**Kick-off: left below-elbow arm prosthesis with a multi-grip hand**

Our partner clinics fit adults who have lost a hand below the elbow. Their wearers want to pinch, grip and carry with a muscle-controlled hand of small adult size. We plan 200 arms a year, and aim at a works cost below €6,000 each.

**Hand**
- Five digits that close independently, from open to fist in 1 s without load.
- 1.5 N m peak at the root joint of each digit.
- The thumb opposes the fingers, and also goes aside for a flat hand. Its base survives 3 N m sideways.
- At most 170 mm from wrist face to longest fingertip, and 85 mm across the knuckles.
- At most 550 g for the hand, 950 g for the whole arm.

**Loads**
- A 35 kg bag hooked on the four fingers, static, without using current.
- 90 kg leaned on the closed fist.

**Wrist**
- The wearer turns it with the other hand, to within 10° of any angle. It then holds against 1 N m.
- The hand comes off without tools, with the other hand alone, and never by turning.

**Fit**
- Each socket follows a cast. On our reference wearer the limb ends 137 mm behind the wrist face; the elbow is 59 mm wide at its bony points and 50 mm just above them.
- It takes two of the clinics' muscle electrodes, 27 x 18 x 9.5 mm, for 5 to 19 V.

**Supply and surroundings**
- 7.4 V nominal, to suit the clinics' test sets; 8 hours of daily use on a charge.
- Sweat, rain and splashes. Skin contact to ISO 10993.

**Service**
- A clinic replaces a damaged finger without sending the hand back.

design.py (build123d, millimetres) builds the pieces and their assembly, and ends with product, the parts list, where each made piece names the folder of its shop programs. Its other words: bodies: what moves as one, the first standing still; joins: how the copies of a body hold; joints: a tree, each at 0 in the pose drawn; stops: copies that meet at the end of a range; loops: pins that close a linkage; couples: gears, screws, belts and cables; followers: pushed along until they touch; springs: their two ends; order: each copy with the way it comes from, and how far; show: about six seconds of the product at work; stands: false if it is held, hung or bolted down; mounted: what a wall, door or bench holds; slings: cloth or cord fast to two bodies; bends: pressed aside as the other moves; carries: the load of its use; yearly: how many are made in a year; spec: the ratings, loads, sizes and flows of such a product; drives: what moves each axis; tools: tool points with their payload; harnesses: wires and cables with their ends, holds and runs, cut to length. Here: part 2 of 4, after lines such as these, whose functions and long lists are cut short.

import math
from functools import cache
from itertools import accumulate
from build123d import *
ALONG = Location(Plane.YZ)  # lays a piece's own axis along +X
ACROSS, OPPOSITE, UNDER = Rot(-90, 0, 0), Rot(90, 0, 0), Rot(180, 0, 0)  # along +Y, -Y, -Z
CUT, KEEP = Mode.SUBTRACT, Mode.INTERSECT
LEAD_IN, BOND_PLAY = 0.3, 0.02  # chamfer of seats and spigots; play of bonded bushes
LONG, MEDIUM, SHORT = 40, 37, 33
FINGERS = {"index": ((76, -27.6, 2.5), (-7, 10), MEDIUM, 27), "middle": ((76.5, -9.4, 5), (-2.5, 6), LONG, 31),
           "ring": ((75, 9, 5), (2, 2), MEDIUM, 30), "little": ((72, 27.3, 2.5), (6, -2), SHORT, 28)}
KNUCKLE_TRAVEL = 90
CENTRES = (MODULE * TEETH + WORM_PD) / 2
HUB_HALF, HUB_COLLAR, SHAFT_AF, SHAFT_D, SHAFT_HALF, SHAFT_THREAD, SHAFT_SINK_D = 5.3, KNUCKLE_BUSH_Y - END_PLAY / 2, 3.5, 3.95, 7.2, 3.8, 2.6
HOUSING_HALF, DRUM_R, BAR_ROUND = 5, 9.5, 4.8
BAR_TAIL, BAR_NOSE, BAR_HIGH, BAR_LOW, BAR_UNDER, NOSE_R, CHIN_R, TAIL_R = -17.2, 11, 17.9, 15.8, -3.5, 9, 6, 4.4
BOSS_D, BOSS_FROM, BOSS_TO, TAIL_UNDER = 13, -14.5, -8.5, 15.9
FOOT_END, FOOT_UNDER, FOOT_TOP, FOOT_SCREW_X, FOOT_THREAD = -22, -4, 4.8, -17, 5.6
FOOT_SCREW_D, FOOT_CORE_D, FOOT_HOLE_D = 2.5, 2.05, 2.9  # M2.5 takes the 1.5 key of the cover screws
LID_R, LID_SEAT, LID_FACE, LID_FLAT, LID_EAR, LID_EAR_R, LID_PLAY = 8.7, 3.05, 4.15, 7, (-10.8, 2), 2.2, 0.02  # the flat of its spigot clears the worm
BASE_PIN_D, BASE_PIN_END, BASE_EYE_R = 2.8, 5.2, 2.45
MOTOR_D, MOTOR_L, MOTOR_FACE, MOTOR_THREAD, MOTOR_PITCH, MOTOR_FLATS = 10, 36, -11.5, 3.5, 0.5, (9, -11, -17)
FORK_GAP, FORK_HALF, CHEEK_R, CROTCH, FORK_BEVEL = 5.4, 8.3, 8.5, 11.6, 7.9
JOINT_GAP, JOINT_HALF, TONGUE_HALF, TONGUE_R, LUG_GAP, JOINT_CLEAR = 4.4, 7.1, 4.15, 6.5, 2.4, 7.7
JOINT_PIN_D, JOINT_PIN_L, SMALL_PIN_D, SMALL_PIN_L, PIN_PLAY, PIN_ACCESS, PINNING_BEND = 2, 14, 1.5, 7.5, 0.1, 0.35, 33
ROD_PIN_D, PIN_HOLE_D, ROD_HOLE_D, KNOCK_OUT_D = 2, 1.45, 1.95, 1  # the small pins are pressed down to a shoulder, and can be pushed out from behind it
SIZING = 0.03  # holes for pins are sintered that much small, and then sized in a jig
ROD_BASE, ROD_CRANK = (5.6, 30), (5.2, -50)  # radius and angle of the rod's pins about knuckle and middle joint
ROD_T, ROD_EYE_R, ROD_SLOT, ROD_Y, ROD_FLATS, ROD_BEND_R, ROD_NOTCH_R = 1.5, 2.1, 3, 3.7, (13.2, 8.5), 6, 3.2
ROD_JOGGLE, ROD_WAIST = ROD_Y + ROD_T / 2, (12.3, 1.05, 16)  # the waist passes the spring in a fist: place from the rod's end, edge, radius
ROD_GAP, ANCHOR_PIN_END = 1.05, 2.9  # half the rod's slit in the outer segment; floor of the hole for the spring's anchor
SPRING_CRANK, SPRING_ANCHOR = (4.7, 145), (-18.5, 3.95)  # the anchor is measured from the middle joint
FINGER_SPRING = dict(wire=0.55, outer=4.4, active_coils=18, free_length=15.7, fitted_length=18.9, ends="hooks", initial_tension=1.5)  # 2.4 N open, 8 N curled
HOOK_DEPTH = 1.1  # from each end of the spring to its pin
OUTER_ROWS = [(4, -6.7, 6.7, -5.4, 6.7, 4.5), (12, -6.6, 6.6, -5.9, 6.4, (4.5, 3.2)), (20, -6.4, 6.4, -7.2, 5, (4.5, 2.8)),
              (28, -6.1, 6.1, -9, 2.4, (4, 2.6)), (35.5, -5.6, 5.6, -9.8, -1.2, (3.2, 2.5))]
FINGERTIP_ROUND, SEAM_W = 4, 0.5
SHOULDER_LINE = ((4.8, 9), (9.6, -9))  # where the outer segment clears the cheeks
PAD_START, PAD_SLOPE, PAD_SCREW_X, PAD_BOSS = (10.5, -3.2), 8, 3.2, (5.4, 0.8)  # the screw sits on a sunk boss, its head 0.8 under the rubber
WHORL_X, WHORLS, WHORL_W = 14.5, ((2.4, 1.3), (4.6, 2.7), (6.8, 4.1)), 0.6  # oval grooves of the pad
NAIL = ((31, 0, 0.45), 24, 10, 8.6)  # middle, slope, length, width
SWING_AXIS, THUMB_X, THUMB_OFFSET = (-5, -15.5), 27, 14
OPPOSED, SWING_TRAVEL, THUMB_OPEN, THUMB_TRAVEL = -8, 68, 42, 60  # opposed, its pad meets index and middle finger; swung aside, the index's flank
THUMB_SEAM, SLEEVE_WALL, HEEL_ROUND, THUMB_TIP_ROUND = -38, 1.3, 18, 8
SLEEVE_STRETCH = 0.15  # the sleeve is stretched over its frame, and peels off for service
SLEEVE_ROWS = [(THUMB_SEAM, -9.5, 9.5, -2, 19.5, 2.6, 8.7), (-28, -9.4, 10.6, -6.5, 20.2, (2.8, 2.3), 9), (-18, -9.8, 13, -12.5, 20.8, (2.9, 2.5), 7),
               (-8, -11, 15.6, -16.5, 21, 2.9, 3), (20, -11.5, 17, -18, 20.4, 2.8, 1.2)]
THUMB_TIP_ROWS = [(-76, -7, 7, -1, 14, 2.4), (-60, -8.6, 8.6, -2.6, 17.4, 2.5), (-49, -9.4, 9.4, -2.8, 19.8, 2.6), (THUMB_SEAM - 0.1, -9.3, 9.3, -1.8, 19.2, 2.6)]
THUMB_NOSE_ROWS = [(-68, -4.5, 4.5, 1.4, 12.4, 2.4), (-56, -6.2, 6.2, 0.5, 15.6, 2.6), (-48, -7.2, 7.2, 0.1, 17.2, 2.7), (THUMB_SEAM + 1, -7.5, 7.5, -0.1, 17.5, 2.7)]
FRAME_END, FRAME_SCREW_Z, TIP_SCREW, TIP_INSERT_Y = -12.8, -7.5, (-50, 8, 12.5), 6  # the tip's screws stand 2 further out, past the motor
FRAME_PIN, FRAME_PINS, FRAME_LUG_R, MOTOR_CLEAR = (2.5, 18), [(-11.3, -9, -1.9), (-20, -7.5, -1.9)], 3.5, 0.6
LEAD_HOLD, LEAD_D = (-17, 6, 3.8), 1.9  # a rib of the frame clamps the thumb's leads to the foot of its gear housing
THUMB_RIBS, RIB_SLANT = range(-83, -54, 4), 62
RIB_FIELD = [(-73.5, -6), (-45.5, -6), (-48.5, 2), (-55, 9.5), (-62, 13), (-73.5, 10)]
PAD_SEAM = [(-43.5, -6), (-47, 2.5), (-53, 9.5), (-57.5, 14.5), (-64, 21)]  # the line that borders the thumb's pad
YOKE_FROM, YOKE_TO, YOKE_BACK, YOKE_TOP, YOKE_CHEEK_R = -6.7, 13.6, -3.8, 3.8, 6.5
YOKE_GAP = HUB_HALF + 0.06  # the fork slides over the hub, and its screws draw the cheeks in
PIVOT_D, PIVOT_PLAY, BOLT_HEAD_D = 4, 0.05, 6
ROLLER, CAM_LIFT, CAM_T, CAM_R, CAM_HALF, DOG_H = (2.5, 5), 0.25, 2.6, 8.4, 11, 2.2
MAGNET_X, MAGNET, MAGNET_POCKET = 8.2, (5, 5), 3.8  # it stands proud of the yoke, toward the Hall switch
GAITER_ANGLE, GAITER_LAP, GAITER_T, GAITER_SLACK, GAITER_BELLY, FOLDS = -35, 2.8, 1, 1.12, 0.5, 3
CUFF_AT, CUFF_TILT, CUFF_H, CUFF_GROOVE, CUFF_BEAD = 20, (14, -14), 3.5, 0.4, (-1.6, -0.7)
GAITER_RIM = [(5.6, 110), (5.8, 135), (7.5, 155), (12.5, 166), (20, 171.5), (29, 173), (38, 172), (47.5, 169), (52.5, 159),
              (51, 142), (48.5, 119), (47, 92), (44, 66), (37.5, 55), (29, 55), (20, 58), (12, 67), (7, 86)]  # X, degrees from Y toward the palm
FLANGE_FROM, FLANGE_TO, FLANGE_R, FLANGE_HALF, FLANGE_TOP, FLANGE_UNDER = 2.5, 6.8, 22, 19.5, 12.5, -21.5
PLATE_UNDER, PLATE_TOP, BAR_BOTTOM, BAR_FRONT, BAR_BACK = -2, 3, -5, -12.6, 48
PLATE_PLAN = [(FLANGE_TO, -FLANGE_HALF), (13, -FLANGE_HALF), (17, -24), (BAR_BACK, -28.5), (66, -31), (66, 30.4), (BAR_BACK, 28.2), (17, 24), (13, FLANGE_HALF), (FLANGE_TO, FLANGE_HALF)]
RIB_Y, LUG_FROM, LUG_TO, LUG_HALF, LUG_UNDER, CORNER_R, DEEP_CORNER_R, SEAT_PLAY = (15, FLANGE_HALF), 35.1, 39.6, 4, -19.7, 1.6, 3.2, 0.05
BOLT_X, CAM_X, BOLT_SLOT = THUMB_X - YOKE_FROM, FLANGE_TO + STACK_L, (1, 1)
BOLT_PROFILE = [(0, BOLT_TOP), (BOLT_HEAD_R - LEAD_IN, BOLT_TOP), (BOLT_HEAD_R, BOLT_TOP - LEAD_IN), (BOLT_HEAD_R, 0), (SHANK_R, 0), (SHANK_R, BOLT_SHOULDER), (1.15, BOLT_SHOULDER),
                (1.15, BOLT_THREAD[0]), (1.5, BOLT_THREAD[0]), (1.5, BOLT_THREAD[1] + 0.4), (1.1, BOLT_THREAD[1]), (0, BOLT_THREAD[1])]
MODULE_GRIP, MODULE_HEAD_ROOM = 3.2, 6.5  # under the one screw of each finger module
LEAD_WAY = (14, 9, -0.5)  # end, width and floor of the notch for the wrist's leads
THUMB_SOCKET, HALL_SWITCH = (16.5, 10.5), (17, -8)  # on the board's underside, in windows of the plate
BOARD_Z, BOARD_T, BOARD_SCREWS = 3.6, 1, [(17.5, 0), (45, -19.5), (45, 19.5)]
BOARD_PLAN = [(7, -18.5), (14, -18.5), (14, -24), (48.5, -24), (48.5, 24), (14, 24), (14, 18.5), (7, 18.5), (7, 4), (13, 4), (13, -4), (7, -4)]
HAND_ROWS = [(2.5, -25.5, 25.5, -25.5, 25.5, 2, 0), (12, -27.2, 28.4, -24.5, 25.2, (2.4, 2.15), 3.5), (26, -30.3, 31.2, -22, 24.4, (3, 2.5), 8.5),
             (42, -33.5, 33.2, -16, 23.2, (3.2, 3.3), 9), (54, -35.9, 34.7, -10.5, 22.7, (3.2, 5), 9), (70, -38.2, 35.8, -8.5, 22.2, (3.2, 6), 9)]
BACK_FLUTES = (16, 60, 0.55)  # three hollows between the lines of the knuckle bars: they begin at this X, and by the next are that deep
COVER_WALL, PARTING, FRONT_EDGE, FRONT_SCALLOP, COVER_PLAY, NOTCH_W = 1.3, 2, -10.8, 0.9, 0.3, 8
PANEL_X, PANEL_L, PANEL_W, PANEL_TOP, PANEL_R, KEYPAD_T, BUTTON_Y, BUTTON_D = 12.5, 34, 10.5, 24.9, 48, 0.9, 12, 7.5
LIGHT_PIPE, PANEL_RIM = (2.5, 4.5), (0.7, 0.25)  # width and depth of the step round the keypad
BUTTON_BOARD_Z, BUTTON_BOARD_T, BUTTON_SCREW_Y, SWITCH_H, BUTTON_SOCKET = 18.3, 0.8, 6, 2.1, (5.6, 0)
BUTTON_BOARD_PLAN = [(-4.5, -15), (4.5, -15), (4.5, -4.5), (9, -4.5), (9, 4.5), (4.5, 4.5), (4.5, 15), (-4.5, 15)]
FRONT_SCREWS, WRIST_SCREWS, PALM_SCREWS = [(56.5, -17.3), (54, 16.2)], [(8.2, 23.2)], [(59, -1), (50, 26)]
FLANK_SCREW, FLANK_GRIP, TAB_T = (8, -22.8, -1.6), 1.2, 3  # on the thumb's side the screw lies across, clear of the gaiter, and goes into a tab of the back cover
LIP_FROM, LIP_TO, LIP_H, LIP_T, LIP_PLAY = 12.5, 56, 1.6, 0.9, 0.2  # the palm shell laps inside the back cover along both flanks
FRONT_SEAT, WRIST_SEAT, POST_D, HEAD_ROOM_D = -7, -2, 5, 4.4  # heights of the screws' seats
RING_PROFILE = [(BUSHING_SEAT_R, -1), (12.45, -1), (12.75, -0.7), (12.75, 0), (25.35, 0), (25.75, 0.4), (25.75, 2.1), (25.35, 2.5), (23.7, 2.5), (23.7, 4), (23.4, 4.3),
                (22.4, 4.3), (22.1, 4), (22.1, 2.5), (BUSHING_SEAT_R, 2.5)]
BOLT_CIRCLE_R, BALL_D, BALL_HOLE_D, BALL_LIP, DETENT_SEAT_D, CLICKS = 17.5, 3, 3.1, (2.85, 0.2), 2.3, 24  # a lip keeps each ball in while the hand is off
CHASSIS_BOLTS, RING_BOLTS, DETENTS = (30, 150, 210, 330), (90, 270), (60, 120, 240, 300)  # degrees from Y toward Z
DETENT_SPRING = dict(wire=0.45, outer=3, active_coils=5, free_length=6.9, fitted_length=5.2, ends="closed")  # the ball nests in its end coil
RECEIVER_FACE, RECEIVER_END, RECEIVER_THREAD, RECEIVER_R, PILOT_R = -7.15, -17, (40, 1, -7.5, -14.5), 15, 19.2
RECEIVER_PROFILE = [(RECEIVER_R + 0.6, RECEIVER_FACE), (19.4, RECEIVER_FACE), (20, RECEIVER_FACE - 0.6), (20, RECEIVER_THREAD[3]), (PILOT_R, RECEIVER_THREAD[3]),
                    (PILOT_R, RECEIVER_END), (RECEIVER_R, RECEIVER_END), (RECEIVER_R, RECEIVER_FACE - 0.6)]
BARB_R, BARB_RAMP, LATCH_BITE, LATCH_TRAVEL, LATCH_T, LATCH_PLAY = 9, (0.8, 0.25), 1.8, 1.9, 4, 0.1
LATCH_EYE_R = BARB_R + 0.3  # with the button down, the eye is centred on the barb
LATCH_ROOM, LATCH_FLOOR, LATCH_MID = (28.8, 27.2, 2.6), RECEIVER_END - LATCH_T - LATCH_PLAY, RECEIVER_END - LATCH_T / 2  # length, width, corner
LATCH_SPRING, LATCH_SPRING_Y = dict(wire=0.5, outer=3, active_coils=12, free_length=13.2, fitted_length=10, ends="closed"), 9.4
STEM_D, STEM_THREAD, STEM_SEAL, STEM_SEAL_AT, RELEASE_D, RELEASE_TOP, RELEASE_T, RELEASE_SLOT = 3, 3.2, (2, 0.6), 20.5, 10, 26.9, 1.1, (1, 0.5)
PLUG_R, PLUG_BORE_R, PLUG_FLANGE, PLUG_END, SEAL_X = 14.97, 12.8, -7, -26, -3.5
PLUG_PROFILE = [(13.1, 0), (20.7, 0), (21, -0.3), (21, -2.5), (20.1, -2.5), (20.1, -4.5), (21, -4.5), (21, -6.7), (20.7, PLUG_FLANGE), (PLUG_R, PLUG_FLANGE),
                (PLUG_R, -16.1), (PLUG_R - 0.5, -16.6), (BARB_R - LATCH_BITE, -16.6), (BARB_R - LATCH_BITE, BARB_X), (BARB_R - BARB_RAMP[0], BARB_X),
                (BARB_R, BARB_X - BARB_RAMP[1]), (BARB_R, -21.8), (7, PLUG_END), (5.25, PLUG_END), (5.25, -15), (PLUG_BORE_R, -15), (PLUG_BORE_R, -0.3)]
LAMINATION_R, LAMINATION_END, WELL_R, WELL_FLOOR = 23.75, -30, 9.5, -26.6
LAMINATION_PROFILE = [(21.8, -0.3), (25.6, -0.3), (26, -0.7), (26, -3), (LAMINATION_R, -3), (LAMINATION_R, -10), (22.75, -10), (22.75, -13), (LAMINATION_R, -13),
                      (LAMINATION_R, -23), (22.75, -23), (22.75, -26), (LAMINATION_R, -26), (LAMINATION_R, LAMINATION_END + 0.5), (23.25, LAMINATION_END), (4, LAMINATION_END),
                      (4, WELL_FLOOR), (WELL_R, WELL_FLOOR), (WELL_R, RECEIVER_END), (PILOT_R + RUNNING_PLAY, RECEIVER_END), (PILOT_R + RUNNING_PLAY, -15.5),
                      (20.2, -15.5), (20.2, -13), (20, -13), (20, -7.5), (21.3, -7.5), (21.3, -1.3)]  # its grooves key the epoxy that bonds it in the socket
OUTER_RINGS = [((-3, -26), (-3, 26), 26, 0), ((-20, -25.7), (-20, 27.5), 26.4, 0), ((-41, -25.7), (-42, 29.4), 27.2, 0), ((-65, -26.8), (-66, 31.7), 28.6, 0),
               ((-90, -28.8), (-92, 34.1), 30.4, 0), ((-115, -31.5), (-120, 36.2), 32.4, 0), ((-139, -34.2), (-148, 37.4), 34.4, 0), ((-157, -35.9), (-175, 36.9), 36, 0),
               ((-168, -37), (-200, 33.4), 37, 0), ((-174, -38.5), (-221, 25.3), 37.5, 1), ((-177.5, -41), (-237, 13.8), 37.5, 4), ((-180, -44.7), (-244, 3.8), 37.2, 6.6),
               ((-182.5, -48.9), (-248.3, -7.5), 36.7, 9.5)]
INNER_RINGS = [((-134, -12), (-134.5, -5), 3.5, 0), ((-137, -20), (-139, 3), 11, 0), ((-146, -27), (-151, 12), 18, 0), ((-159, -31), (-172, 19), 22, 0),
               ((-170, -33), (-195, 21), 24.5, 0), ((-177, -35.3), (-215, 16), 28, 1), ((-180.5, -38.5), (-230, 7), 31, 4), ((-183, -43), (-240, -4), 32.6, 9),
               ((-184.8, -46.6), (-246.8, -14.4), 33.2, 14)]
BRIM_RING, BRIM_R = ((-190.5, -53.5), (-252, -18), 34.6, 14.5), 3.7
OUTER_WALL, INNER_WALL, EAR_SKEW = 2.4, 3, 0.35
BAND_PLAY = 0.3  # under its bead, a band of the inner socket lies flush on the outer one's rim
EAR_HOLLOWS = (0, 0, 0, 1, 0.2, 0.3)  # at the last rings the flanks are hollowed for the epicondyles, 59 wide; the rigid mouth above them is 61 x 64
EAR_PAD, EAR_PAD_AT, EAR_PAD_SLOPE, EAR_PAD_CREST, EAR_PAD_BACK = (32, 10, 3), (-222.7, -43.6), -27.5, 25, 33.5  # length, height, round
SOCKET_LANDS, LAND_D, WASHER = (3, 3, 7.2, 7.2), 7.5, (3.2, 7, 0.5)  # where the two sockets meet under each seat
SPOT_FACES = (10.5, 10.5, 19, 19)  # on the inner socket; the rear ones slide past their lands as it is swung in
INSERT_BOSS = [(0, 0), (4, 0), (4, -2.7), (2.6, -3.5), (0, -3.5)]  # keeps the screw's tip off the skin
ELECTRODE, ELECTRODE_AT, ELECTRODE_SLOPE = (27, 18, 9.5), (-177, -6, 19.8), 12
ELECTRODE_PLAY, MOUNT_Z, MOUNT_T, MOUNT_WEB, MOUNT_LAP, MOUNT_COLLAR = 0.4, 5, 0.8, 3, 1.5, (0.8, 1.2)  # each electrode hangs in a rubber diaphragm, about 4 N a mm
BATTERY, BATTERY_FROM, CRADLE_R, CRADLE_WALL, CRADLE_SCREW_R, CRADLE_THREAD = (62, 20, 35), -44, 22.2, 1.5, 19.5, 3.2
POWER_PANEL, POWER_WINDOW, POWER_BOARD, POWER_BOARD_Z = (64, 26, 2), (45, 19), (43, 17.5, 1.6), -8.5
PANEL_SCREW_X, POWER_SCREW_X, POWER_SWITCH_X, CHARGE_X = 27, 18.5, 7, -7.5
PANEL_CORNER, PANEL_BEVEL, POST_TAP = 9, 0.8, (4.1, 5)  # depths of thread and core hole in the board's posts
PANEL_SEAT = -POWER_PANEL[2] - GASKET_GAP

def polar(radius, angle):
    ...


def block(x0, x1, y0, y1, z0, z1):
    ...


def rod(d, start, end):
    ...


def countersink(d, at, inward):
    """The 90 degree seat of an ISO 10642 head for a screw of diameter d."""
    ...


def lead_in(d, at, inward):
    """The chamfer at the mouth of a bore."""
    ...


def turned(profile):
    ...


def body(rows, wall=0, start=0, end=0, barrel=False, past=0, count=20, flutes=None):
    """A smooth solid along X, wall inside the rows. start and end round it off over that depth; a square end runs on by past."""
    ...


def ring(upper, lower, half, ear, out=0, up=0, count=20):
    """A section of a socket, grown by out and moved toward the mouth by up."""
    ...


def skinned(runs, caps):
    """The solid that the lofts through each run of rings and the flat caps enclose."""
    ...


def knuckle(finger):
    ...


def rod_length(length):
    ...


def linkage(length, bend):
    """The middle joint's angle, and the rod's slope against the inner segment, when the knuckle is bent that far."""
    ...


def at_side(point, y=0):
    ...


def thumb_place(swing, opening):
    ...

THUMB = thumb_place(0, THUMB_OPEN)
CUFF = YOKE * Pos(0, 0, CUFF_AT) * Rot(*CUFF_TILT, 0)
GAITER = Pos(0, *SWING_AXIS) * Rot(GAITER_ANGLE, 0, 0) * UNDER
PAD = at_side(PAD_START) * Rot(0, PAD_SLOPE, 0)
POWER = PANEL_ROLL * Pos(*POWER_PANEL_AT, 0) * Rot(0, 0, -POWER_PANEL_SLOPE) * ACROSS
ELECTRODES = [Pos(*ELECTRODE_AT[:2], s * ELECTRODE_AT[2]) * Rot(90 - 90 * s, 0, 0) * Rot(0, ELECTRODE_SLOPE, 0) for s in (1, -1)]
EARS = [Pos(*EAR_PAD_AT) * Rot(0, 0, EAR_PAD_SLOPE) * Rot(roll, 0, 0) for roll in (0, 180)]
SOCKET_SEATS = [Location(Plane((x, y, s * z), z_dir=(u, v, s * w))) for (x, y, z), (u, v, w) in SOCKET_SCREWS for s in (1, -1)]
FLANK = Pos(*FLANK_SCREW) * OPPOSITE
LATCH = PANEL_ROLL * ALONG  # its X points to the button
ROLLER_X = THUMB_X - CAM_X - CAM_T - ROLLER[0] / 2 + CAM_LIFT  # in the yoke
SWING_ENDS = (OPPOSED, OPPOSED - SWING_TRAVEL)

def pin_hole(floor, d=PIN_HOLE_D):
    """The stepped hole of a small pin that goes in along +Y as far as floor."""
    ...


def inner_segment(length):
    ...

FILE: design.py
def make_inner_segment_medium():
    return inner_segment(MEDIUM)


def make_inner_segment_short():
    return inner_segment(SHORT)


@cache
def fingertip():
    return body(OUTER_ROWS, end=FINGERTIP_ROUND, count=24)


def pad_room():
    return PAD * block(0, 40, -10, 10, -10, 0)


def make_outer_segment():
    with BuildPart() as segment:
        add(fingertip())
        with BuildSketch(Plane.XZ):
            Polygon(*SHOULDER_LINE[::-1], (0, 9), (0, -9), align=None)
        extrude(amount=10, both=True, mode=CUT)
        add(pad_room(), mode=CUT)
        with BuildSketch(Pos(NAIL[0]) * Rot(0, NAIL[1], 0)):
            RectangleRounded(NAIL[2], NAIL[3], 3)
        extrude(amount=3, mode=CUT)
        with BuildSketch(Plane.XZ):  # the tongue
            Circle(TONGUE_R)
            Polygon((0, -4.5), (9.5, -4.5), (9.5, 5.8), (0, 6.3), align=None)
            with Locations(polar(*ROD_CRANK)):
                Circle(ROD_EYE_R + 0.1)
        extrude(amount=TONGUE_HALF, both=True)
        with BuildSketch(Plane.XZ):  # room for the spring between its lugs
            Polygon((-10, -10), (1.6, -10), (-0.4, 0), (-0.4, 3), (0, 5), (0, 10), (-10, 10), align=None)
        extrude(amount=LUG_GAP, both=True, mode=CUT)
        with BuildSketch(Plane.XZ):  # slit for the rod, which pulls on the middle of its pin
            Polygon((-10, -10), (7, -10), (7, -2), (5, 1.2), (2, 1.2), (0, -0.5), (-10, -0.5), align=None)
        extrude(amount=ROD_GAP, both=True, mode=CUT)
        with BuildSketch(Plane.XZ):
            Circle((JOINT_PIN_D + PIN_PLAY - SIZING) / 2)
        extrude(amount=JOINT_GAP, both=True, mode=CUT)
        for crank, d in ((ROD_CRANK, ROD_HOLE_D), (SPRING_CRANK, PIN_HOLE_D)):
            add(at_side(polar(*crank)) * pin_hole(SMALL_PIN_L - TONGUE_HALF, d), mode=CUT)
        with BuildSketch(Plane.XZ):  # seam down the back of the tongue
            Polygon((-1, 6.1), (5.2, 5.6), (5.2, 7), (-1, 7), align=None)
        extrude(amount=SEAM_W / 2, both=True, mode=CUT)
        add(PAD * rod(PAD_BOSS[0] + 0.2, (PAD_SCREW_X, 0, 0), (PAD_SCREW_X, 0, PAD_BOSS[1])), mode=CUT)
        add(PAD * rod(2.6, (PAD_SCREW_X, 0, 0), (PAD_SCREW_X, 0, 5)), mode=CUT)
    return segment.part


def make_tip_pad():
    with BuildPart() as grooves:
        with BuildSketch(Pos(WHORL_X, 0, -1)):
            for long, wide in WHORLS[::-1]:
                Ellipse(long, wide)
                Ellipse(long - WHORL_W, wide - WHORL_W, mode=CUT)
        extrude(amount=-10)
        add(PAD.inverse() * body(OUTER_ROWS, 0.35, end=FINGERTIP_ROUND, count=24), mode=CUT)
    with BuildPart() as pad:
        add(PAD.inverse() * fingertip())
        add(PAD.inverse() * pad_room(), mode=KEEP)
        add(grooves.part, mode=CUT)
        add(rod(PAD_BOSS[0], (PAD_SCREW_X, 0, 0), (PAD_SCREW_X, 0, PAD_BOSS[1])))
        add(rod(1.8, (PAD_SCREW_X, 0, PAD_BOSS[1]), (PAD_SCREW_X, 0, -5)), mode=CUT)
        add(rod(3.5, (PAD_SCREW_X, 0, 0), (PAD_SCREW_X, 0, -5)), mode=CUT)
    return pad.part


def rod_notch(length):
    """The angle at which the knuckle's axis lies, seen from the rod's eye, in a fist."""
    return 180 - ROD_BASE[1] - KNUCKLE_TRAVEL - linkage(length, KNUCKLE_TRAVEL)[1]


def rod_outline(length):
    end = rod_length(length)
    with BuildSketch() as outline:
        Polygon((0, -BASE_EYE_R), (end, -ROD_EYE_R), (end, ROD_EYE_R), (0, BASE_EYE_R), align=None)
        Circle(BASE_EYE_R)
        with Locations((end, 0)):
            Circle(ROD_EYE_R)
        SlotArc(Edge.make_circle(ROD_BASE[0], start_angle=rod_notch(length), end_angle=90), 2 * ROD_NOTCH_R, mode=CUT)  # the hub passes here
        with Locations((end - ROD_WAIST[0], -ROD_WAIST[1] - ROD_WAIST[2])):
            Circle(ROD_WAIST[2], mode=CUT)
    return outline.sketch


def coupling_rod(length):
    end = rod_length(length)
    with BuildPart() as link:
        with BuildSketch(Plane.XZ):
            with BuildLine():
                FilletPolyline((-3, ROD_T / 2), (ROD_FLATS[0], ROD_T / 2), (end - ROD_FLATS[1], ROD_T / 2 - ROD_JOGGLE), (end + 3, ROD_T / 2 - ROD_JOGGLE), radius=ROD_BEND_R + ROD_T / 2)
                offset(amount=ROD_T / 2)
            make_face()
        extrude(amount=2 * BASE_EYE_R, both=True)
        extrude(rod_outline(length), amount=2 * ROD_JOGGLE, both=True, mode=KEEP)
        with BuildSketch():
            Circle((BASE_PIN_D + PIN_PLAY) / 2)
            with Locations((end - ROD_SLOT / 2 - PIN_PLAY / 2, 0)):  # the slot lets a knock fold the fingertip
                SlotCenterToCenter(ROD_SLOT, ROD_PIN_D + 2 * PIN_PLAY)
        extrude(amount=2 * ROD_JOGGLE, both=True, mode=CUT)
    return link.part


def make_rod_long():
    return coupling_rod(LONG)


def make_rod_medium():
    return coupling_rod(MEDIUM)


def make_rod_short():
    return coupling_rod(SHORT)


def coil(spring):
    with BuildPart() as tube:
        with BuildSketch():
            Circle(spring["outer"] / 2)
            Circle(spring["outer"] / 2 - spring["wire"], mode=CUT)
        extrude(amount=spring["fitted_length"])
        if spring["ends"] == "hooks":
            outer, hook = spring["outer"], spring["fitted_length"] - HOOK_DEPTH
            for z in (HOOK_DEPTH, hook):
                add(rod(1.8, (0, -outer, z), (0, outer, z)), mode=CUT)
            add(block(0, outer, -outer, outer, hook - 0.8, hook + 0.8), mode=CUT)  # a loop at the anchor, an open hook at the fingertip
    return tube.part


def make_finger_spring():
    return coil(FINGER_SPRING)


# ---------------------------------------------------------------- thumb
def make_thumb_yoke():
    with BuildPart() as yoke:
        with BuildSketch(Plane.XZ) as profile:
            Polygon((YOKE_FROM, YOKE_BACK), (YOKE_TO, YOKE_BACK), (YOKE_TO, YOKE_TOP), (YOKE_CHEEK_R, YOKE_TOP), (YOKE_CHEEK_R, THUMB_OFFSET),
                    (-YOKE_CHEEK_R, THUMB_OFFSET), (YOKE_FROM, YOKE_TOP), align=None)
            fillet(profile.vertices().sort_by_distance((YOKE_CHEEK_R, YOKE_TOP, 0))[0], DEEP_CORNER_R)
            with Locations((0, THUMB_OFFSET)):
                Circle(YOKE_CHEEK_R)
                RegularPolygon(SHAFT_AF / 2, 6, major_radius=False, mode=CUT)
        extrude(amount=FORK_HALF, both=True)
        add(block(2 * YOKE_FROM, YOKE_TO, -YOKE_GAP, YOKE_GAP, YOKE_TOP, 2 * THUMB_OFFSET), mode=CUT)
        for way in (1, -1):
            add(countersink(2, (0, way * FORK_HALF, THUMB_OFFSET), (0, -way, 0)), mode=CUT)
        add(rod(PIVOT_D, (YOKE_FROM, 0, 0), (YOKE_TO, 0, 0)), mode=CUT)
        add(lead_in(PIVOT_D, (YOKE_FROM, 0, 0), (1, 0, 0)), mode=CUT)
        bed = (ROLLER[0] + BOND_PLAY) / 2
        add(block(ROLLER_X - ROLLER[0] / 2, YOKE_TO, -FORK_HALF, FORK_HALF, -bed, bed), mode=CUT)
        add(rod(MAGNET[0] + 0.1, (MAGNET_X, -FORK_HALF, 0), (MAGNET_X, MAGNET_POCKET - FORK_HALF, 0)), mode=CUT)
    return yoke.part


def cam_blank():
    top = PLATE_UNDER - SWING_AXIS[1] - SEAT_PLAY
    with BuildPart() as cam:
        with BuildSketch():
            Circle(CAM_R)
            Polygon(polar(CAM_R, -18), (CAM_HALF, top - 4), (CAM_HALF, top), (-CAM_HALF, top), (-CAM_HALF, top - 4), polar(CAM_R, 198), align=None)
        extrude(amount=CAM_T + DOG_H)
        for angle in SWING_ENDS:  # the yoke's back meets what is left standing
            add(Rot(0, 0, angle) * block(-20, 20, -20, -YOKE_BACK + BOND_PLAY, CAM_T, CAM_T + DOG_H), mode=CUT)
    return cam.part


def make_thumb_cam():
    with BuildPart() as cam:
        add(cam_blank())
        for angle in SWING_ENDS:
            add(Pos(0, 0, CAM_T + ROLLER[0] / 2 - CAM_LIFT) * rod(ROLLER[0], polar(-2 * CAM_R, angle), polar(2 * CAM_R, angle)), mode=CUT)
        Hole(PIVOT_D / 2)
    return cam.part


def make_pivot_bolt():
    with BuildPart() as bolt:
        add(turned(BOLT_PROFILE))
        with Locations((0, 0, BOLT_PROFILE[0][1])):
            Box(8, BOLT_SLOT[0], 2 * BOLT_SLOT[1], mode=CUT)
    return bolt.part


@cache
def sleeve_body(wall=0, past=0):
    return body(SLEEVE_ROWS, wall, end=HEEL_ROUND, past=past)


@cache
def thumb_nose(wall=0):
    return body(THUMB_NOSE_ROWS, wall, start=4, count=16)


@cache
def thumb_tip_body(wall=0):
    return body(THUMB_TIP_ROWS, wall, start=THUMB_TIP_ROUND)


def make_thumb_frame():
    motor_end = MOTOR_FACE - MOTOR_L
    with BuildPart() as frame:
        add(sleeve_body(SLEEVE_WALL - SLEEVE_STRETCH, 1))
        with BuildSketch(Plane.XZ):
            Polygon((THUMB_SEAM, FRAME_SCREW_Z), (FRAME_END, FRAME_SCREW_Z), (FRAME_END, 30), (THUMB_SEAM, 30), align=None)
            with Locations(FRAME_PINS[0][::2]):
                Circle(FRAME_LUG_R)
                Rectangle(FRAME_LUG_R, 2 * FRAME_LUG_R, align=(Align.MAX, Align.CENTER))
        extrude(amount=20, both=True, mode=KEEP)
        add(thumb_nose())
        add(rod(MOTOR_D + 2 * MOTOR_CLEAR, (motor_end - 0.4, 0, CENTRES), (0, 0, CENTRES)), mode=CUT)
        add(rod(2 * (DRUM_R + CORNER_R), (0, -HOUSING_HALF - 0.2, 0), (0, HOUSING_HALF + 0.2, 0)), mode=CUT)
        add(block(FRAME_END, 0, 0, LID_FACE + 1.9, LID_EAR[1] - 1.8, CENTRES), mode=CUT)  # passes the lid's screw
        for x, _, z in FRAME_PINS:
            add(rod(FRAME_PIN[0] - SIZING, (x, -20, z), (x, 20, z)), mode=CUT)
        add(rod(BOSS_D + 0.4, (BOSS_FROM - 0.3, 0, CENTRES), (0, 0, CENTRES)), mode=CUT)
        add(block(FOOT_END - 0.3, 0, -HOUSING_HALF - 0.2, HOUSING_HALF + 0.2, FOOT_UNDER, CENTRES), mode=CUT)
        add(block(BAR_TAIL - 0.3, 0, -HOUSING_HALF - 0.2, HOUSING_HALF + 0.2, CENTRES, 30), mode=CUT)
        add(block(motor_end - 7.5, motor_end, -2.4, 2.4, 2, 12), mode=CUT)  # the leads turn back here
        with BuildSketch(Plane.XY.offset(1.6)):  # and run under the motor and past the foot
            Polygon((motor_end - 5, -2.2), (-34, -2.2), (-23, 2), (FRAME_END, 2), (FRAME_END, 10.6), (-22, 8.6), (-30, 6), (-37, 2.2), (motor_end - 5, 2.2), align=None)
        extrude(amount=5, mode=CUT)
        add(Pos(LEAD_HOLD) * block(-1, 1, HOUSING_HALF + 0.2 - LEAD_HOLD[1], 4.5, -3, 3))
        add(Pos(LEAD_HOLD) * rod(LEAD_D, (-1, 0, 0), (1, 0, 0)), mode=CUT)
        add(rod(FOOT_HOLE_D, (FOOT_SCREW_X, 0, FRAME_SCREW_Z), (FOOT_SCREW_X, 0, 0)), mode=CUT)
        add(countersink(FOOT_SCREW_D, (FOOT_SCREW_X, 0, FRAME_SCREW_Z), (0, 0, 1)), mode=CUT)
        add(rod(2.6, (TIP_SCREW[0], -10, TIP_SCREW[2]), (TIP_SCREW[0], 10, TIP_SCREW[2])), mode=CUT)
    return frame.part


def cuff_slice(low, high):
    """All between two heights of the gaiter's cuff, in the thumb's frame."""
    return THUMB.inverse() * CUFF * block(-40, 40, -40, 40, low, high)


def make_thumb_sleeve():
    with BuildPart() as sleeve:
        add(sleeve_body())
        add(cuff_slice(CUFF_BEAD[1], CUFF_H + 0.3) - sleeve_body(CUFF_GROOVE, 1), mode=CUT)
        add(sleeve_body(SLEEVE_WALL, 1), mode=CUT)
        add(cuff_slice(-40, CUFF_BEAD[0]), mode=CUT)
    return sleeve.part


def thumb_tip_outside():
    with BuildPart() as grooves:
        with BuildSketch(Plane.XZ):
            with Locations(*[(x, 8) for x in THUMB_RIBS]):
                Rectangle(0.7, 50, rotation=RIB_SLANT)
            Polygon(*RIB_FIELD, align=None, mode=KEEP)
            with BuildLine():
                near, far = Spline(*PAD_SEAM), Spline(*[(x + SEAM_W, z) for x, z in PAD_SEAM])
                Line(near @ 0, far @ 0)
                Line(near @ 1, far @ 1)
            make_face()
        extrude(amount=15, both=True)
        add(thumb_tip_body(0.4), mode=CUT)
    with BuildPart() as tip:
        add(thumb_tip_body())
        add(grooves.part, mode=CUT)
        for way in (1, -1):
            add(rod(3.6, (TIP_SCREW[0], way * (TIP_SCREW[1] - 0.3), TIP_SCREW[2]), (TIP_SCREW[0], way * 12, TIP_SCREW[2])), mode=CUT)
    return tip.part


def make_thumb_tip():
    with BuildPart() as tip:
        add(thumb_tip_outside())
        add(thumb_nose(-0.05), mode=CUT)
        add(rod(1.8, (TIP_SCREW[0], -12, TIP_SCREW[2]), (TIP_SCREW[0], 12, TIP_SCREW[2])), mode=CUT)
    return tip.part


@cache
def on_palm(x, angle):
    """The point of the palm's skin at that X and angle, and the way out of it."""
    return leaving(hand_body(), (x, 0, 0), (0, *polar(1, -angle)))


def leaving(solid, start, way):
    return max(solid.find_intersection_points(Axis(start, way)), key=lambda hit: hit[0].dot(Vector(way)))


def loop(points):
    return Wire([Edge.make_spline(list(points), periodic=True, parameters=list(range(len(points) + 1)))])


def gaiter_rim():
    """Three stations for each listed one, on a smooth line."""
    line = loop(GAITER_RIM).edge().geom_adaptor()
    return [line.Value(k / 3).Coord()[:2] for k in range(3 * len(GAITER_RIM))]


def palm_opening():
    rim = [on_palm(x, angle) for x, angle in gaiter_rim()]
    inward, outward = ([point + normal * off for point, normal in rim] for off in (-COVER_WALL - 1, 1))
    floor, roof = [Vector(p.X, 0.5 * p.Y, 1) for p in inward], [Vector(p.X, 1.6 * p.Y, -45) for p in outward]
    return Solid.make_loft([loop(points) for points in (floor, inward, outward, roof)], ruled=True)


def folded(length, chord):
    """Points (share of the chord, way out) of a strip of that length that lies in even folds to both sides of its chord, and then turns up into the cuff."""
    count, lean = 32 * FOLDS + 4, 64
    for halving in range(1, 12):
        steps = [Vector(polar(length / count, -lean * math.cos(math.tau * (k + 0.5) / 32))) for k in range(count)]
        *_, end = points = list(accumulate(steps, initial=Vector()))
        lean += math.copysign(64 / 2 ** halving, end.length - chord)
    return [(end.dot(point) / end.length ** 2, end.cross(point).Z / end.length) for point in points[::4]]


@cache
def gaiter_rings():
    """Rings of points from the gaiter's edge to the top of its cuff: those of its inside, and those of its outside."""
    cuff, sleeve, rim, lines = Plane(CUFF), THUMB * sleeve_body(), [on_palm(*station) for station in gaiter_rim()], []
    poses = [thumb_place(SWING_TRAVEL * s / 2, THUMB_TRAVEL * o / 4) * THUMB.inverse() for s in range(3) for o in range(5)]
    for k, (point, normal) in enumerate(rim):
        along = (rim[k + 1 - len(rim)][0] - rim[k - 1][0]).normalized()
        beside, spoke = point + normal.cross(along) * GAITER_LAP, cuff.z_dir.cross(point - cuff.origin).cross(cuff.z_dir)
        edge, foot = (at + up * GAITER_T / 2 for at, up in (on_palm(beside.X, math.degrees(math.atan2(-beside.Z, beside.Y))), rim[k]))
        neck, top = (leaving(sleeve, cuff.origin + cuff.z_dir * up, spoke)[0] for up in (0, CUFF_H))
        chord, drawn_out = neck - foot, max(((pose * Pos(neck)).position - foot).length for pose in poses)
        folds = [foot + chord * share + chord.cross(along).normalized() * (out + GAITER_BELLY * math.sin(math.pi * share))
                 for share, out in folded(GAITER_SLACK * drawn_out, chord.length)]
        lines.append([Plane(GAITER).to_local_coords(p) for p in (edge, *folds, top)])
    walls = [[], []]
    for k, line in enumerate(lines):
        runs, halves = [b - a for a, b in zip(line, line[1:])], []
        for n, pair in enumerate(zip(runs[:1] + runs, runs + runs[-1:])):
            a, b = (run.cross(lines[k + 1 - len(lines)][n] - lines[k - 1][n]).normalized() for run in pair)
            halves.append((a + b) * (GAITER_T / 2 / (1 + a.dot(b))))
        for wall, way in zip(walls, (-1, 1)):
            wall.append([point + half * way for point, half in zip(line, halves)])
    return [list(zip(*wall)) for wall in walls]


def gaiter_runs(rings):
    """Lap, folds, shoulder and cuff, each through its own rings."""
    return [rings[:2], rings[1:-2], rings[-3:-1], rings[-2:]]


def make_thumb_gaiter():
    inside, outside = ([loop(points) for points in rings] for rings in gaiter_rings())
    with BuildPart() as gaiter:
        add(skinned([*gaiter_runs(inside), *gaiter_runs(outside), [inside[0], outside[0]], [inside[-1], outside[-1]]], []))
    return gaiter.part


# ---------------------------------------------------------------- palm
def knuckle_line(x, scallop=0):
    """The plan behind a line that passes each finger at that x of its cartridge."""
    points = [(knuckle(f) * Pos(x, y, 0)).position for f in FINGERS for y in (-6, 6)]
    points = [(p.X, p.Y) for p in points]
    with BuildSketch() as plan:
        with BuildLine():
            Polyline(points[-1], (points[-1][0] - 1.5, 45), (0, 45), (0, -45), (points[0][0] - 1.5, -45), points[0])
            for k, (a, b) in enumerate(zip(points, points[1:])):
                SagittaArc(a, b, -scallop) if k % 2 and scallop else Line(a, b)
        make_face()
    return plan.sketch

def chassis_blank():
    """Plate, knuckle bar, rib, thumb lug and flange, before seats and holes."""
    with BuildPart() as blank:
        with BuildSketch(Plane.XY.offset(BAR_BOTTOM)) as plan:
            Polygon(*PLATE_PLAN, align=None)
            fillet(plan.vertices().group_by(Axis.X)[1], DEEP_CORNER_R)
            add(knuckle_line(BAR_FRONT), mode=KEEP)
        extrude(amount=PLATE_TOP - BAR_BOTTOM)
        with BuildSketch(Plane.XY.offset(BAR_BOTTOM)) as hollow:
            near, far = SWING_AXIS[0] - LUG_HALF, SWING_AXIS[0] + LUG_HALF
            Polygon((FLANGE_TO, -40), (BAR_BACK, -40), (BAR_BACK, near), (LUG_FROM, near), (LUG_FROM, far), (BAR_BACK, far), (BAR_BACK, RIB_Y[0]), (FLANGE_TO, RIB_Y[0]), align=None)
            Polygon((0, RIB_Y[1]), (BAR_BACK, RIB_Y[1]), (BAR_BACK, 40), (0, 40), align=None)
            fillet([v for v in hollow.vertices() if abs(v.X - LUG_FROM) > 0.01 and v.Y < RIB_Y[1] + 0.01], DEEP_CORNER_R)
        extrude(amount=PLATE_UNDER - BAR_BOTTOM, mode=CUT)
        add(block(LUG_FROM, LUG_TO, SWING_AXIS[0] - LUG_HALF, SWING_AXIS[0] + LUG_HALF, LUG_UNDER, PLATE_UNDER))
        with BuildSketch(Plane.YZ.offset(FLANGE_FROM)):
            Polygon((-FLANGE_HALF, FLANGE_UNDER), (FLANGE_HALF, FLANGE_UNDER), (FLANGE_HALF, FLANGE_TOP), (-FLANGE_HALF, FLANGE_TOP), align=None)
        extrude(amount=FLANGE_TO - FLANGE_FROM)
        with BuildSketch(Plane.XY.offset(PLATE_TOP)):
            with Locations(*BOARD_SCREWS):
                Circle(2.2)
        extrude(amount=BOARD_Z - PLATE_TOP)
        with BuildSketch(Plane.XY.offset(PLATE_UNDER)):  # windows for the thumb's socket and the Hall switch
            with Locations(THUMB_SOCKET):
                RectangleRounded(12, 7.5, CORNER_R)
            with Locations(HALL_SWITCH):
                RectangleRounded(6, 6, CORNER_R)
        extrude(amount=PLATE_TOP - PLATE_UNDER, mode=CUT)
        with BuildSketch(Plane.XY.offset(LEAD_WAY[2])):  # the way of the wrist's leads
            RectangleRounded(2 * LEAD_WAY[0], LEAD_WAY[1], CORNER_R)
        extrude(amount=2 * FLANGE_TOP, mode=CUT)
    return blank.part


def make_chassis():
    with BuildPart() as chassis:
        add(chassis_blank())
        with BuildSketch(Plane.YZ):  # the flange pilots in the wrist ring
            Circle(2 * FLANGE_R)
            Circle(FLANGE_R, mode=CUT)
            with Locations(*[polar(BOLT_CIRCLE_R, a) for a in CHASSIS_BOLTS]):
                Circle(2.7 / 2)
            with Locations(SWING_AXIS):
                Circle(3 / 2)
        extrude(amount=FLANGE_TO, mode=CUT)
        add(rod(BOLT_HEAD_D, (LUG_FROM, *SWING_AXIS), (LUG_TO, *SWING_AXIS)), mode=CUT)
        for angle in CHASSIS_BOLTS:
            add(Solid.make_cone(2.8, 1.25, 1.55, Plane((FLANGE_TO, *polar(BOLT_CIRCLE_R, angle)), z_dir=(-1, 0, 0))), mode=CUT)
        for finger in FINGERS:  # a seat and one screw for each module
            with BuildSketch(knuckle(finger) * Pos(FOOT_END, 0, FOOT_UNDER)):
                RectangleRounded(20, 2 * (HOUSING_HALF + SEAT_PLAY), CORNER_R, align=(Align.MIN, Align.CENTER))
            extrude(amount=10, mode=CUT)
            add(module_screw(finger) * rod(FOOT_HOLE_D, (0, 0, 0), (0, 0, -10)), mode=CUT)
            add(module_screw(finger) * turned([(0, -0.3 * MODULE_HEAD_ROOM), (MODULE_HEAD_ROOM / 2, 0), (MODULE_HEAD_ROOM / 2, 6), (0, 6)]), mode=CUT)
            add(module_screw(finger) * turned([(0, -1.12 * FOOT_SCREW_D), (1.12 * FOOT_SCREW_D, 0), (0, 0)]), mode=CUT)
        with BuildSketch():
            with Locations(*BOARD_SCREWS, *PALM_SCREWS):
                Circle(2 / 2)
            with Locations(*FRONT_SCREWS):
                Circle(2.4 / 2)
        extrude(amount=-BAR_BOTTOM, both=True, mode=CUT)
    return chassis.part


def module_screw(finger):
    return knuckle(finger) * Pos(FOOT_SCREW_X, 0, FOOT_UNDER - MODULE_GRIP) * UNDER


def flat_board(plan, thickness, screws):
    with BuildPart() as board:
        with BuildSketch() as outline:
            Polygon(*plan, align=None)
            fillet(outline.vertices(), 1)
            with Locations(*screws):
                Circle(2.2 / 2, mode=CUT)
        extrude(amount=thickness)
    return board.part


def make_main_board():
    return flat_board(BOARD_PLAN, BOARD_T, BOARD_SCREWS)


def make_button_board():
    return flat_board(BUTTON_BOARD_PLAN, BUTTON_BOARD_T, [(0, -BUTTON_SCREW_Y), (0, BUTTON_SCREW_Y)])


@cache
def hand_body(wall=0):
    return body(HAND_ROWS, wall, past=0.2 if wall > 0 else 0, count=12, flutes=BACK_FLUTES)


@cache
def hand_shell():
    """Both covers in one, with the front wall and its openings for the four cartridges."""
    with BuildPart() as room:
        add(hand_body(COVER_WALL))
        extrude(knuckle_line(FRONT_EDGE - COVER_WALL), amount=40, both=True, mode=KEEP)
    with BuildPart() as shell:
        add(hand_body())
        extrude(knuckle_line(FRONT_EDGE, FRONT_SCALLOP), amount=40, both=True, mode=KEEP)
        add(room.part, mode=CUT)
        for finger in FINGERS:
            with BuildSketch(knuckle(finger) * Pos(BOSS_FROM - COVER_PLAY, 0, 0) * ALONG):
                with Locations((0, CENTRES)):
                    Circle(BOSS_D / 2 + COVER_PLAY)
                    Rectangle(BOSS_D + 2 * COVER_PLAY, FINGERS[finger][0][2] + CENTRES - PARTING + 0.3, rotation=-FINGERS[finger][1][1], align=(Align.CENTER, Align.MAX))
                with Locations((0, FOOT_UNDER - 0.5)):
                    Rectangle(2 * FORK_GAP + 0.6, CENTRES, align=(Align.CENTER, Align.MIN))
            extrude(amount=8, mode=CUT)
            with BuildSketch(knuckle(finger) * Pos(BAR_TAIL - COVER_PLAY, 0, CENTRES)):  # notch for the bar
                SlotOverall(20, NOTCH_W, align=(Align.MIN, Align.CENTER))
            extrude(amount=15, mode=CUT)
            add(knuckle(finger) * rod(2 * (HOUSING_HALF + COVER_PLAY), (BAR_TAIL + 1.2, 0, BAR_HIGH - HOUSING_HALF - 0.1), (BAR_NOSE, 0, BAR_LOW - HOUSING_HALF)), mode=CUT)
    return shell.part


def panel_crown(depth):
    """All that lies deeper than that under the keypad's face."""
    return rod(2 * (PANEL_R - depth), (0, 0, PANEL_TOP - PANEL_R), (2 * PANEL_X, 0, PANEL_TOP - PANEL_R)).rotate(Axis((0, 0, PANEL_TOP - PANEL_R), (1, 0, 0)), 90)


def panel_prism(grow=0):
    with BuildPart() as prism:
        with BuildSketch(Plane.XY.offset(BUTTON_BOARD_Z)):
            with Locations((PANEL_X, 0)):
                SlotOverall(PANEL_L + 2 * grow, PANEL_W + 2 * grow, rotation=90)
        extrude(amount=12)
    return prism.part


def make_back_cover():
    with BuildPart() as inside:
        add(panel_prism(1.2))
        add(panel_crown(KEYPAD_T + 1.1), mode=CUT)
        for (x, y), z in [(p, PLATE_TOP) for p in FRONT_SCREWS] + [(p, PARTING) for p in WRIST_SCREWS]:
            add(rod(POST_D, (x, y, z), (x, y, 30)))
        for way in (1, -1):
            add(rod(5, (PANEL_X, way * BUTTON_SCREW_Y, BUTTON_BOARD_Z + BUTTON_BOARD_T), (PANEL_X, way * BUTTON_SCREW_Y, 30)))
        add(block(FLANK_SCREW[0] - 3, FLANK_SCREW[0] + 3, FLANK_SCREW[1] + TAB_T, -30, PARTING, PARTING + 3))
        add(hand_body(COVER_WALL / 2), mode=KEEP)
        with BuildSketch(FLANK):
            Circle(3)
            Rectangle(6, PARTING - FLANK_SCREW[2], align=(Align.CENTER, Align.MIN))
        extrude(amount=-TAB_T)
    with BuildPart() as cover:
        add(hand_shell())
        split(bisect_by=Plane.XY.offset(PARTING))
        add(inside.part)
        add(FLANK * rod(3, (0, 0, 0), (0, 0, -TAB_T)), mode=CUT)
        add(panel_prism(PANEL_RIM[0]) - panel_crown(PANEL_RIM[1]), mode=CUT)
        add(panel_prism(0.15) - panel_crown(KEYPAD_T), mode=CUT)
        for y, d in ((-BUTTON_Y, 6.5), (0, LIGHT_PIPE[0] + 0.2), (BUTTON_Y, 6.5)):
            add(rod(d, (PANEL_X, y, BUTTON_BOARD_Z), (PANEL_X, y, 30)), mode=CUT)
        for (x, y), z in [(p, PLATE_TOP) for p in FRONT_SCREWS] + [(p, PARTING) for p in WRIST_SCREWS]:
            add(rod(3, (x, y, z), (x, y, z + 5)), mode=CUT)
        for way in (1, -1):
            add(rod(3, (PANEL_X, way * BUTTON_SCREW_Y, BUTTON_BOARD_Z), (PANEL_X, way * BUTTON_SCREW_Y, BUTTON_BOARD_Z + 4.5)), mode=CUT)
    return cover.part


def make_palm_shell():
    screws = [(p, BAR_BOTTOM, FRONT_SEAT) for p in FRONT_SCREWS + PALM_SCREWS] + [(p, PARTING, WRIST_SEAT) for p in WRIST_SCREWS]
    with BuildPart() as posts:
        for (x, y), top, seat in screws:
            add(rod(HEAD_ROOM_D + 2, (x, y, top), (x, y, -30)))
        add(FLANK * rod(HEAD_ROOM_D + 2, (0, 0, 0), (0, 0, 10)))
        add(hand_body(COVER_WALL / 2), mode=KEEP)
    with BuildPart() as lips:
        add(hand_body(COVER_WALL + LIP_PLAY) & block(LIP_FROM, LIP_TO, -50, 50, PARTING, PARTING + LIP_H))
        add(hand_body(COVER_WALL / 2) & block(LIP_FROM, LIP_TO, -50, 50, PARTING - LIP_H, PARTING))
        add(hand_body(COVER_WALL + LIP_PLAY + LIP_T), mode=CUT)
    with BuildPart() as shell:
        add(hand_shell())
        split(bisect_by=Plane.XY.offset(PARTING), keep=Keep.BOTTOM)
        add(palm_opening(), mode=CUT)
        add(posts.part)
        add(lips.part)
        add(FLANK * rod(2.4, (0, 0, 0), (0, 0, FLANK_GRIP)), mode=CUT)
        add(FLANK * rod(HEAD_ROOM_D, (0, 0, FLANK_GRIP), (0, 0, 10)), mode=CUT)
        for (x, y), top, seat in screws:
            add(rod(2.4, (x, y, top), (x, y, seat)), mode=CUT)
            add(rod(HEAD_ROOM_D, (x, y, seat), (x, y, -30)), mode=CUT)
    return shell.part


def make_keypad():
    switch_top = BUTTON_BOARD_Z + BUTTON_BOARD_T + SWITCH_H
    with BuildPart() as keypad:
        add(panel_prism())
        add(panel_crown(0), mode=KEEP)
        for y, d, proud in ((-BUTTON_Y, BUTTON_D, 0.5), (BUTTON_Y, BUTTON_D, 0.3)):  # lock button, mode button
            add(rod(d, (PANEL_X, y, BUTTON_BOARD_Z), (PANEL_X, y, 30)) & panel_crown(-proud))
        add(panel_crown(KEYPAD_T), mode=CUT)
        add(rod(LIGHT_PIPE[0], (PANEL_X, 0, BUTTON_BOARD_Z), (PANEL_X, 0, 30)), mode=CUT)
        for way in (1, -1):  # plungers
            add(rod(3, (PANEL_X, way * BUTTON_Y, switch_top + 0.2), (PANEL_X, way * BUTTON_Y, switch_top + 1.9)))
    return keypad.part


# ---------------------------------------------------------------- wrist
def make_wrist_ring():
    with BuildPart() as disc:
        add(turned(RING_PROFILE))
        with BuildSketch():
            with Locations(*[polar(BOLT_CIRCLE_R, a) for a in CHASSIS_BOLTS + RING_BOLTS]):
                Circle(2.7 / 2)
        extrude(amount=FLANGE_FROM, both=True, mode=CUT)
        for angle in RING_BOLTS:
            add(countersink(2.5, (*polar(BOLT_CIRCLE_R, angle), FLANGE_FROM - 0.1), (0, 0, -1)), mode=CUT)
    return disc.part


def make_wrist_plug():
    with BuildPart() as plug:
        add(turned(PLUG_PROFILE))
        with BuildSketch():
            with Locations(*[polar(BOLT_CIRCLE_R, a) for a in CHASSIS_BOLTS + RING_BOLTS]):
                Circle(2.5 / 2)
            with Locations(*[polar(BOLT_CIRCLE_R, a) for a in DETENTS]):
                Circle(BALL_LIP[0] / 2)
        extrude(amount=PLUG_FLANGE, mode=CUT)
        with BuildSketch():
            with Locations(*[polar(BOLT_CIRCLE_R, a) for a in DETENTS]):
                Circle(BALL_HOLE_D / 2)
        extrude(amount=PLUG_FLANGE + BALL_LIP[1], mode=CUT)
    return plug.part


def make_wrist_receiver():
    with BuildPart() as receiver:
        add(turned(RECEIVER_PROFILE))
        with BuildSketch(Plane.XY.offset(RECEIVER_FACE)):
            with PolarLocations(BOLT_CIRCLE_R, CLICKS):
                Circle(DETENT_SEAT_D / 2)
        extrude(amount=-1, mode=CUT)
    return receiver.part


def make_wrist_latch():
    length, width, corner = LATCH_ROOM
    with BuildPart() as latch:
        with BuildSketch(Plane.XY.offset(RECEIVER_END)):
            with Locations((LATCH_TRAVEL / 2, 0)):
                RectangleRounded(length - LATCH_TRAVEL, width - 2 * LATCH_PLAY, corner + 0.2)
            with Locations((LATCH_TRAVEL, 0)):
                Circle(LATCH_EYE_R, mode=CUT)
        extrude(amount=-LATCH_T)
        for y in (-LATCH_SPRING_Y, LATCH_SPRING_Y):
            add(rod(BALL_HOLE_D, (-length / 2, y, LATCH_MID), (LATCH_SPRING["fitted_length"] - length / 2, y, LATCH_MID)), mode=CUT)
        add(rod(2, (0, 0, LATCH_MID), (length / 2, 0, LATCH_MID)), mode=CUT)
    return latch.part


def release_profile():
    """Along the radius of the wrist, from the button's head to its thread."""
    stem, shoulder, under, root = (STEM_D - PIVOT_PLAY) / 2, LATCH_ROOM[0] / 2, RELEASE_TOP - RELEASE_T, STEM_SEAL[0] / 2 + 0.02
    return [(0, RELEASE_TOP), (RELEASE_D / 2 - LEAD_IN, RELEASE_TOP), (RELEASE_D / 2, RELEASE_TOP - LEAD_IN), (RELEASE_D / 2, under), (stem, under),
            (stem, STEM_SEAL_AT + 0.45), (root, STEM_SEAL_AT + 0.45), (root, STEM_SEAL_AT - 0.45), (stem, STEM_SEAL_AT - 0.45), (stem, shoulder),
            (0.75, shoulder), (0.75, shoulder - 1.1), (1, shoulder - 1.1), (1, shoulder - STEM_THREAD + LEAD_IN), (1 - LEAD_IN, shoulder - STEM_THREAD), (0, shoulder - STEM_THREAD)]


def make_release_button():
    with BuildPart() as button:
        add(turned(release_profile()))
        with Locations((0, 0, RELEASE_TOP)):
            Box(2 * RELEASE_D, RELEASE_SLOT[0], 2 * RELEASE_SLOT[1], mode=CUT)
    return button.part


def make_latch_spring():
    return coil(LATCH_SPRING)


def make_detent_spring():
    return coil(DETENT_SPRING)


def make_lamination_ring():
    with BuildPart() as collar:
        add(turned(LAMINATION_PROFILE))
        with BuildSketch(Plane.XY.offset(RECEIVER_END)):
            RectangleRounded(*LATCH_ROOM)
        extrude(amount=LATCH_FLOOR - RECEIVER_END, mode=CUT)
        add(rod(STEM_D, (0, 0, LATCH_MID), (2 * LAMINATION_R, 0, LATCH_MID)), mode=CUT)
        add(lead_in(STEM_D, (LAMINATION_R, 0, LATCH_MID), (-1, 0, 0)), mode=CUT)
        for way in (1, -1):
            add(rod(2, (way * CRADLE_SCREW_R, 0, LAMINATION_END), (way * CRADLE_SCREW_R, 0, LAMINATION_END + CRADLE_THREAD)), mode=CUT)
            add(rod(1.6, (way * CRADLE_SCREW_R, 0, LAMINATION_END), (way * CRADLE_SCREW_R, 0, LAMINATION_END + CRADLE_THREAD + 0.7)), mode=CUT)
    return collar.part


# ---------------------------------------------------------------- forearm
def make_outer_socket():
    outside = [ring(*r) for r in OUTER_RINGS]
    inside = [ring(*r, out=-wall) for r, wall in zip(OUTER_RINGS, [3.4, 4.4] + [OUTER_WALL] * len(OUTER_RINGS))]
    with BuildPart() as socket:
        add(skinned([outside, [outside[-1], inside[-1]], inside], [Face(outside[0], [inside[0]])]))
        add(rod(2 * LAMINATION_R + 0.2, (0, 0, 0), (LAMINATION_END - 0.5, 0, 0)), mode=CUT)
        add(LATCH * rod(RELEASE_D + 0.6, (0, 0, LATCH_MID), (40, 0, LATCH_MID)), mode=CUT)
        with BuildSketch(POWER * ALONG):  # land under the power panel
            with Locations((0, -28)):
                Circle(28)
            with Locations((0, -3.2)):
                Rectangle(POWER_PANEL[1] + 3, 6.6, mode=KEEP)
        extrude(amount=POWER_PANEL[0] / 2 + 1.5, both=True)
        for x in (-PANEL_SCREW_X, PANEL_SCREW_X):  # the inserts' holes are blind
            add(POWER * rod(6.5, (x, 0, PANEL_SEAT), (x, 0, PANEL_SEAT - 5.3)))
        with BuildSketch(POWER * Pos(0, 0, PANEL_SEAT)):
            RectangleRounded(POWER_PANEL[0] + 0.4, POWER_PANEL[1] + 0.4, PANEL_CORNER + 0.2)
        extrude(amount=8, mode=CUT)
        with BuildSketch(POWER):
            RectangleRounded(*POWER_WINDOW, 1)
            with Locations((-PANEL_SCREW_X, 0), (PANEL_SCREW_X, 0)):
                Circle(3 / 2)
        extrude(amount=PANEL_SEAT - 4, mode=CUT)
        for seat, land in zip(SOCKET_SEATS, SOCKET_LANDS):
            add(seat * rod(LAND_D, (0, 0, -0.8), (0, 0, -land)))
            add(seat * rod(3.4, (0, 0, 0), (0, 0, -land)), mode=CUT)
            add(seat * rod(WASHER[1] + 0.3, (0, 0, 0), (0, 0, 3)), mode=CUT)
    return socket.part


def round_electrode(grow):
    with BuildSketch() as outline:
        RectangleRounded(ELECTRODE[0] + 2 * grow, ELECTRODE[1] + 2 * grow, 3 + grow)
    return outline.sketch


def make_electrode_mount():
    with BuildPart() as mount:
        extrude(round_electrode(MOUNT_WEB + MOUNT_LAP), amount=MOUNT_T)
        extrude(round_electrode(MOUNT_COLLAR[0]), amount=-MOUNT_COLLAR[1])
        extrude(round_electrode(0), amount=2, both=True, mode=CUT)
    return mount.part


def ear_pad_back():
    return rod(2 * EAR_PAD_BACK, (0, -EAR_PAD[0], 0), (0, EAR_PAD[0], 0)).rotate(Axis.Y, 90)


def make_ear_pad():
    with BuildPart() as pad:
        with BuildSketch(Plane.XY.offset(EAR_PAD_CREST)):
            SlotOverall(*EAR_PAD[:2])
        extrude(amount=EAR_PAD[1])
        fillet(pad.edges().group_by(Axis.Z)[0], EAR_PAD[2])
        add(ear_pad_back(), mode=KEEP)
    return pad.part


def make_inner_socket():
    bead = [ring(*BRIM_RING, *polar(BRIM_R, a)) for a in range(-70, 201, 45)]
    spigot, band = (ring(*OUTER_RINGS[-1], out, BAND_PLAY) for out in (-OUTER_WALL - BAND_PLAY, 0))
    outside = [ring(*r) for r in INNER_RINGS[:-1]] + [spigot]
    inside = [ring(*INNER_RINGS[0], out=-1, up=INNER_WALL), ring(*INNER_RINGS[1], out=-1.8, up=2.4), ring(*INNER_RINGS[2], out=-2.7, up=1.3)]
    inside += [ring(upper, lower, half + hollow, ear, out=-INNER_WALL) for (upper, lower, half, ear), hollow in zip(INNER_RINGS[3:], EAR_HOLLOWS)]
    with BuildPart() as pocket:
        with BuildSketch():
            SlotOverall(EAR_PAD[0] + BAND_PLAY, EAR_PAD[1] + BAND_PLAY)
        extrude(amount=2 * EAR_PAD_BACK)
        add(ear_pad_back(), mode=KEEP)
    with BuildPart() as socket:
        add(skinned([outside, [spigot, band], [band, bead[0]], bead, [bead[-1], inside[-1]], inside], [Face(outside[0]), Face(inside[0])]))
        add([ear * pocket.part for ear in EARS], mode=CUT)
        for place in ELECTRODES:  # framed windows
            loft([place * Pos(0, 0, z) * round_electrode(grow) for grow, z in ((1, 0), (MOUNT_WEB + MOUNT_LAP, 2.2), (MOUNT_WEB + MOUNT_LAP, MOUNT_Z))], ruled=True)
            for grow, z in ((MOUNT_WEB + MOUNT_LAP + 0.3, MOUNT_Z), (MOUNT_WEB, MOUNT_Z - 2), (ELECTRODE_PLAY, -6)):
                extrude(place * Pos(0, 0, z) * round_electrode(grow), amount=14 - z, mode=CUT)
        for seat, land, face in zip(SOCKET_SEATS, SOCKET_LANDS, SPOT_FACES):
            add(seat * Pos(0, 0, -land) * turned(INSERT_BOSS))
            add(seat * rod(face, (0, 0, -land), (0, 0, 2.5 - land)), mode=CUT)
            add(seat * rod(4, (0, 0, -land), (0, 0, -land - 5)), mode=CUT)
    return socket.part
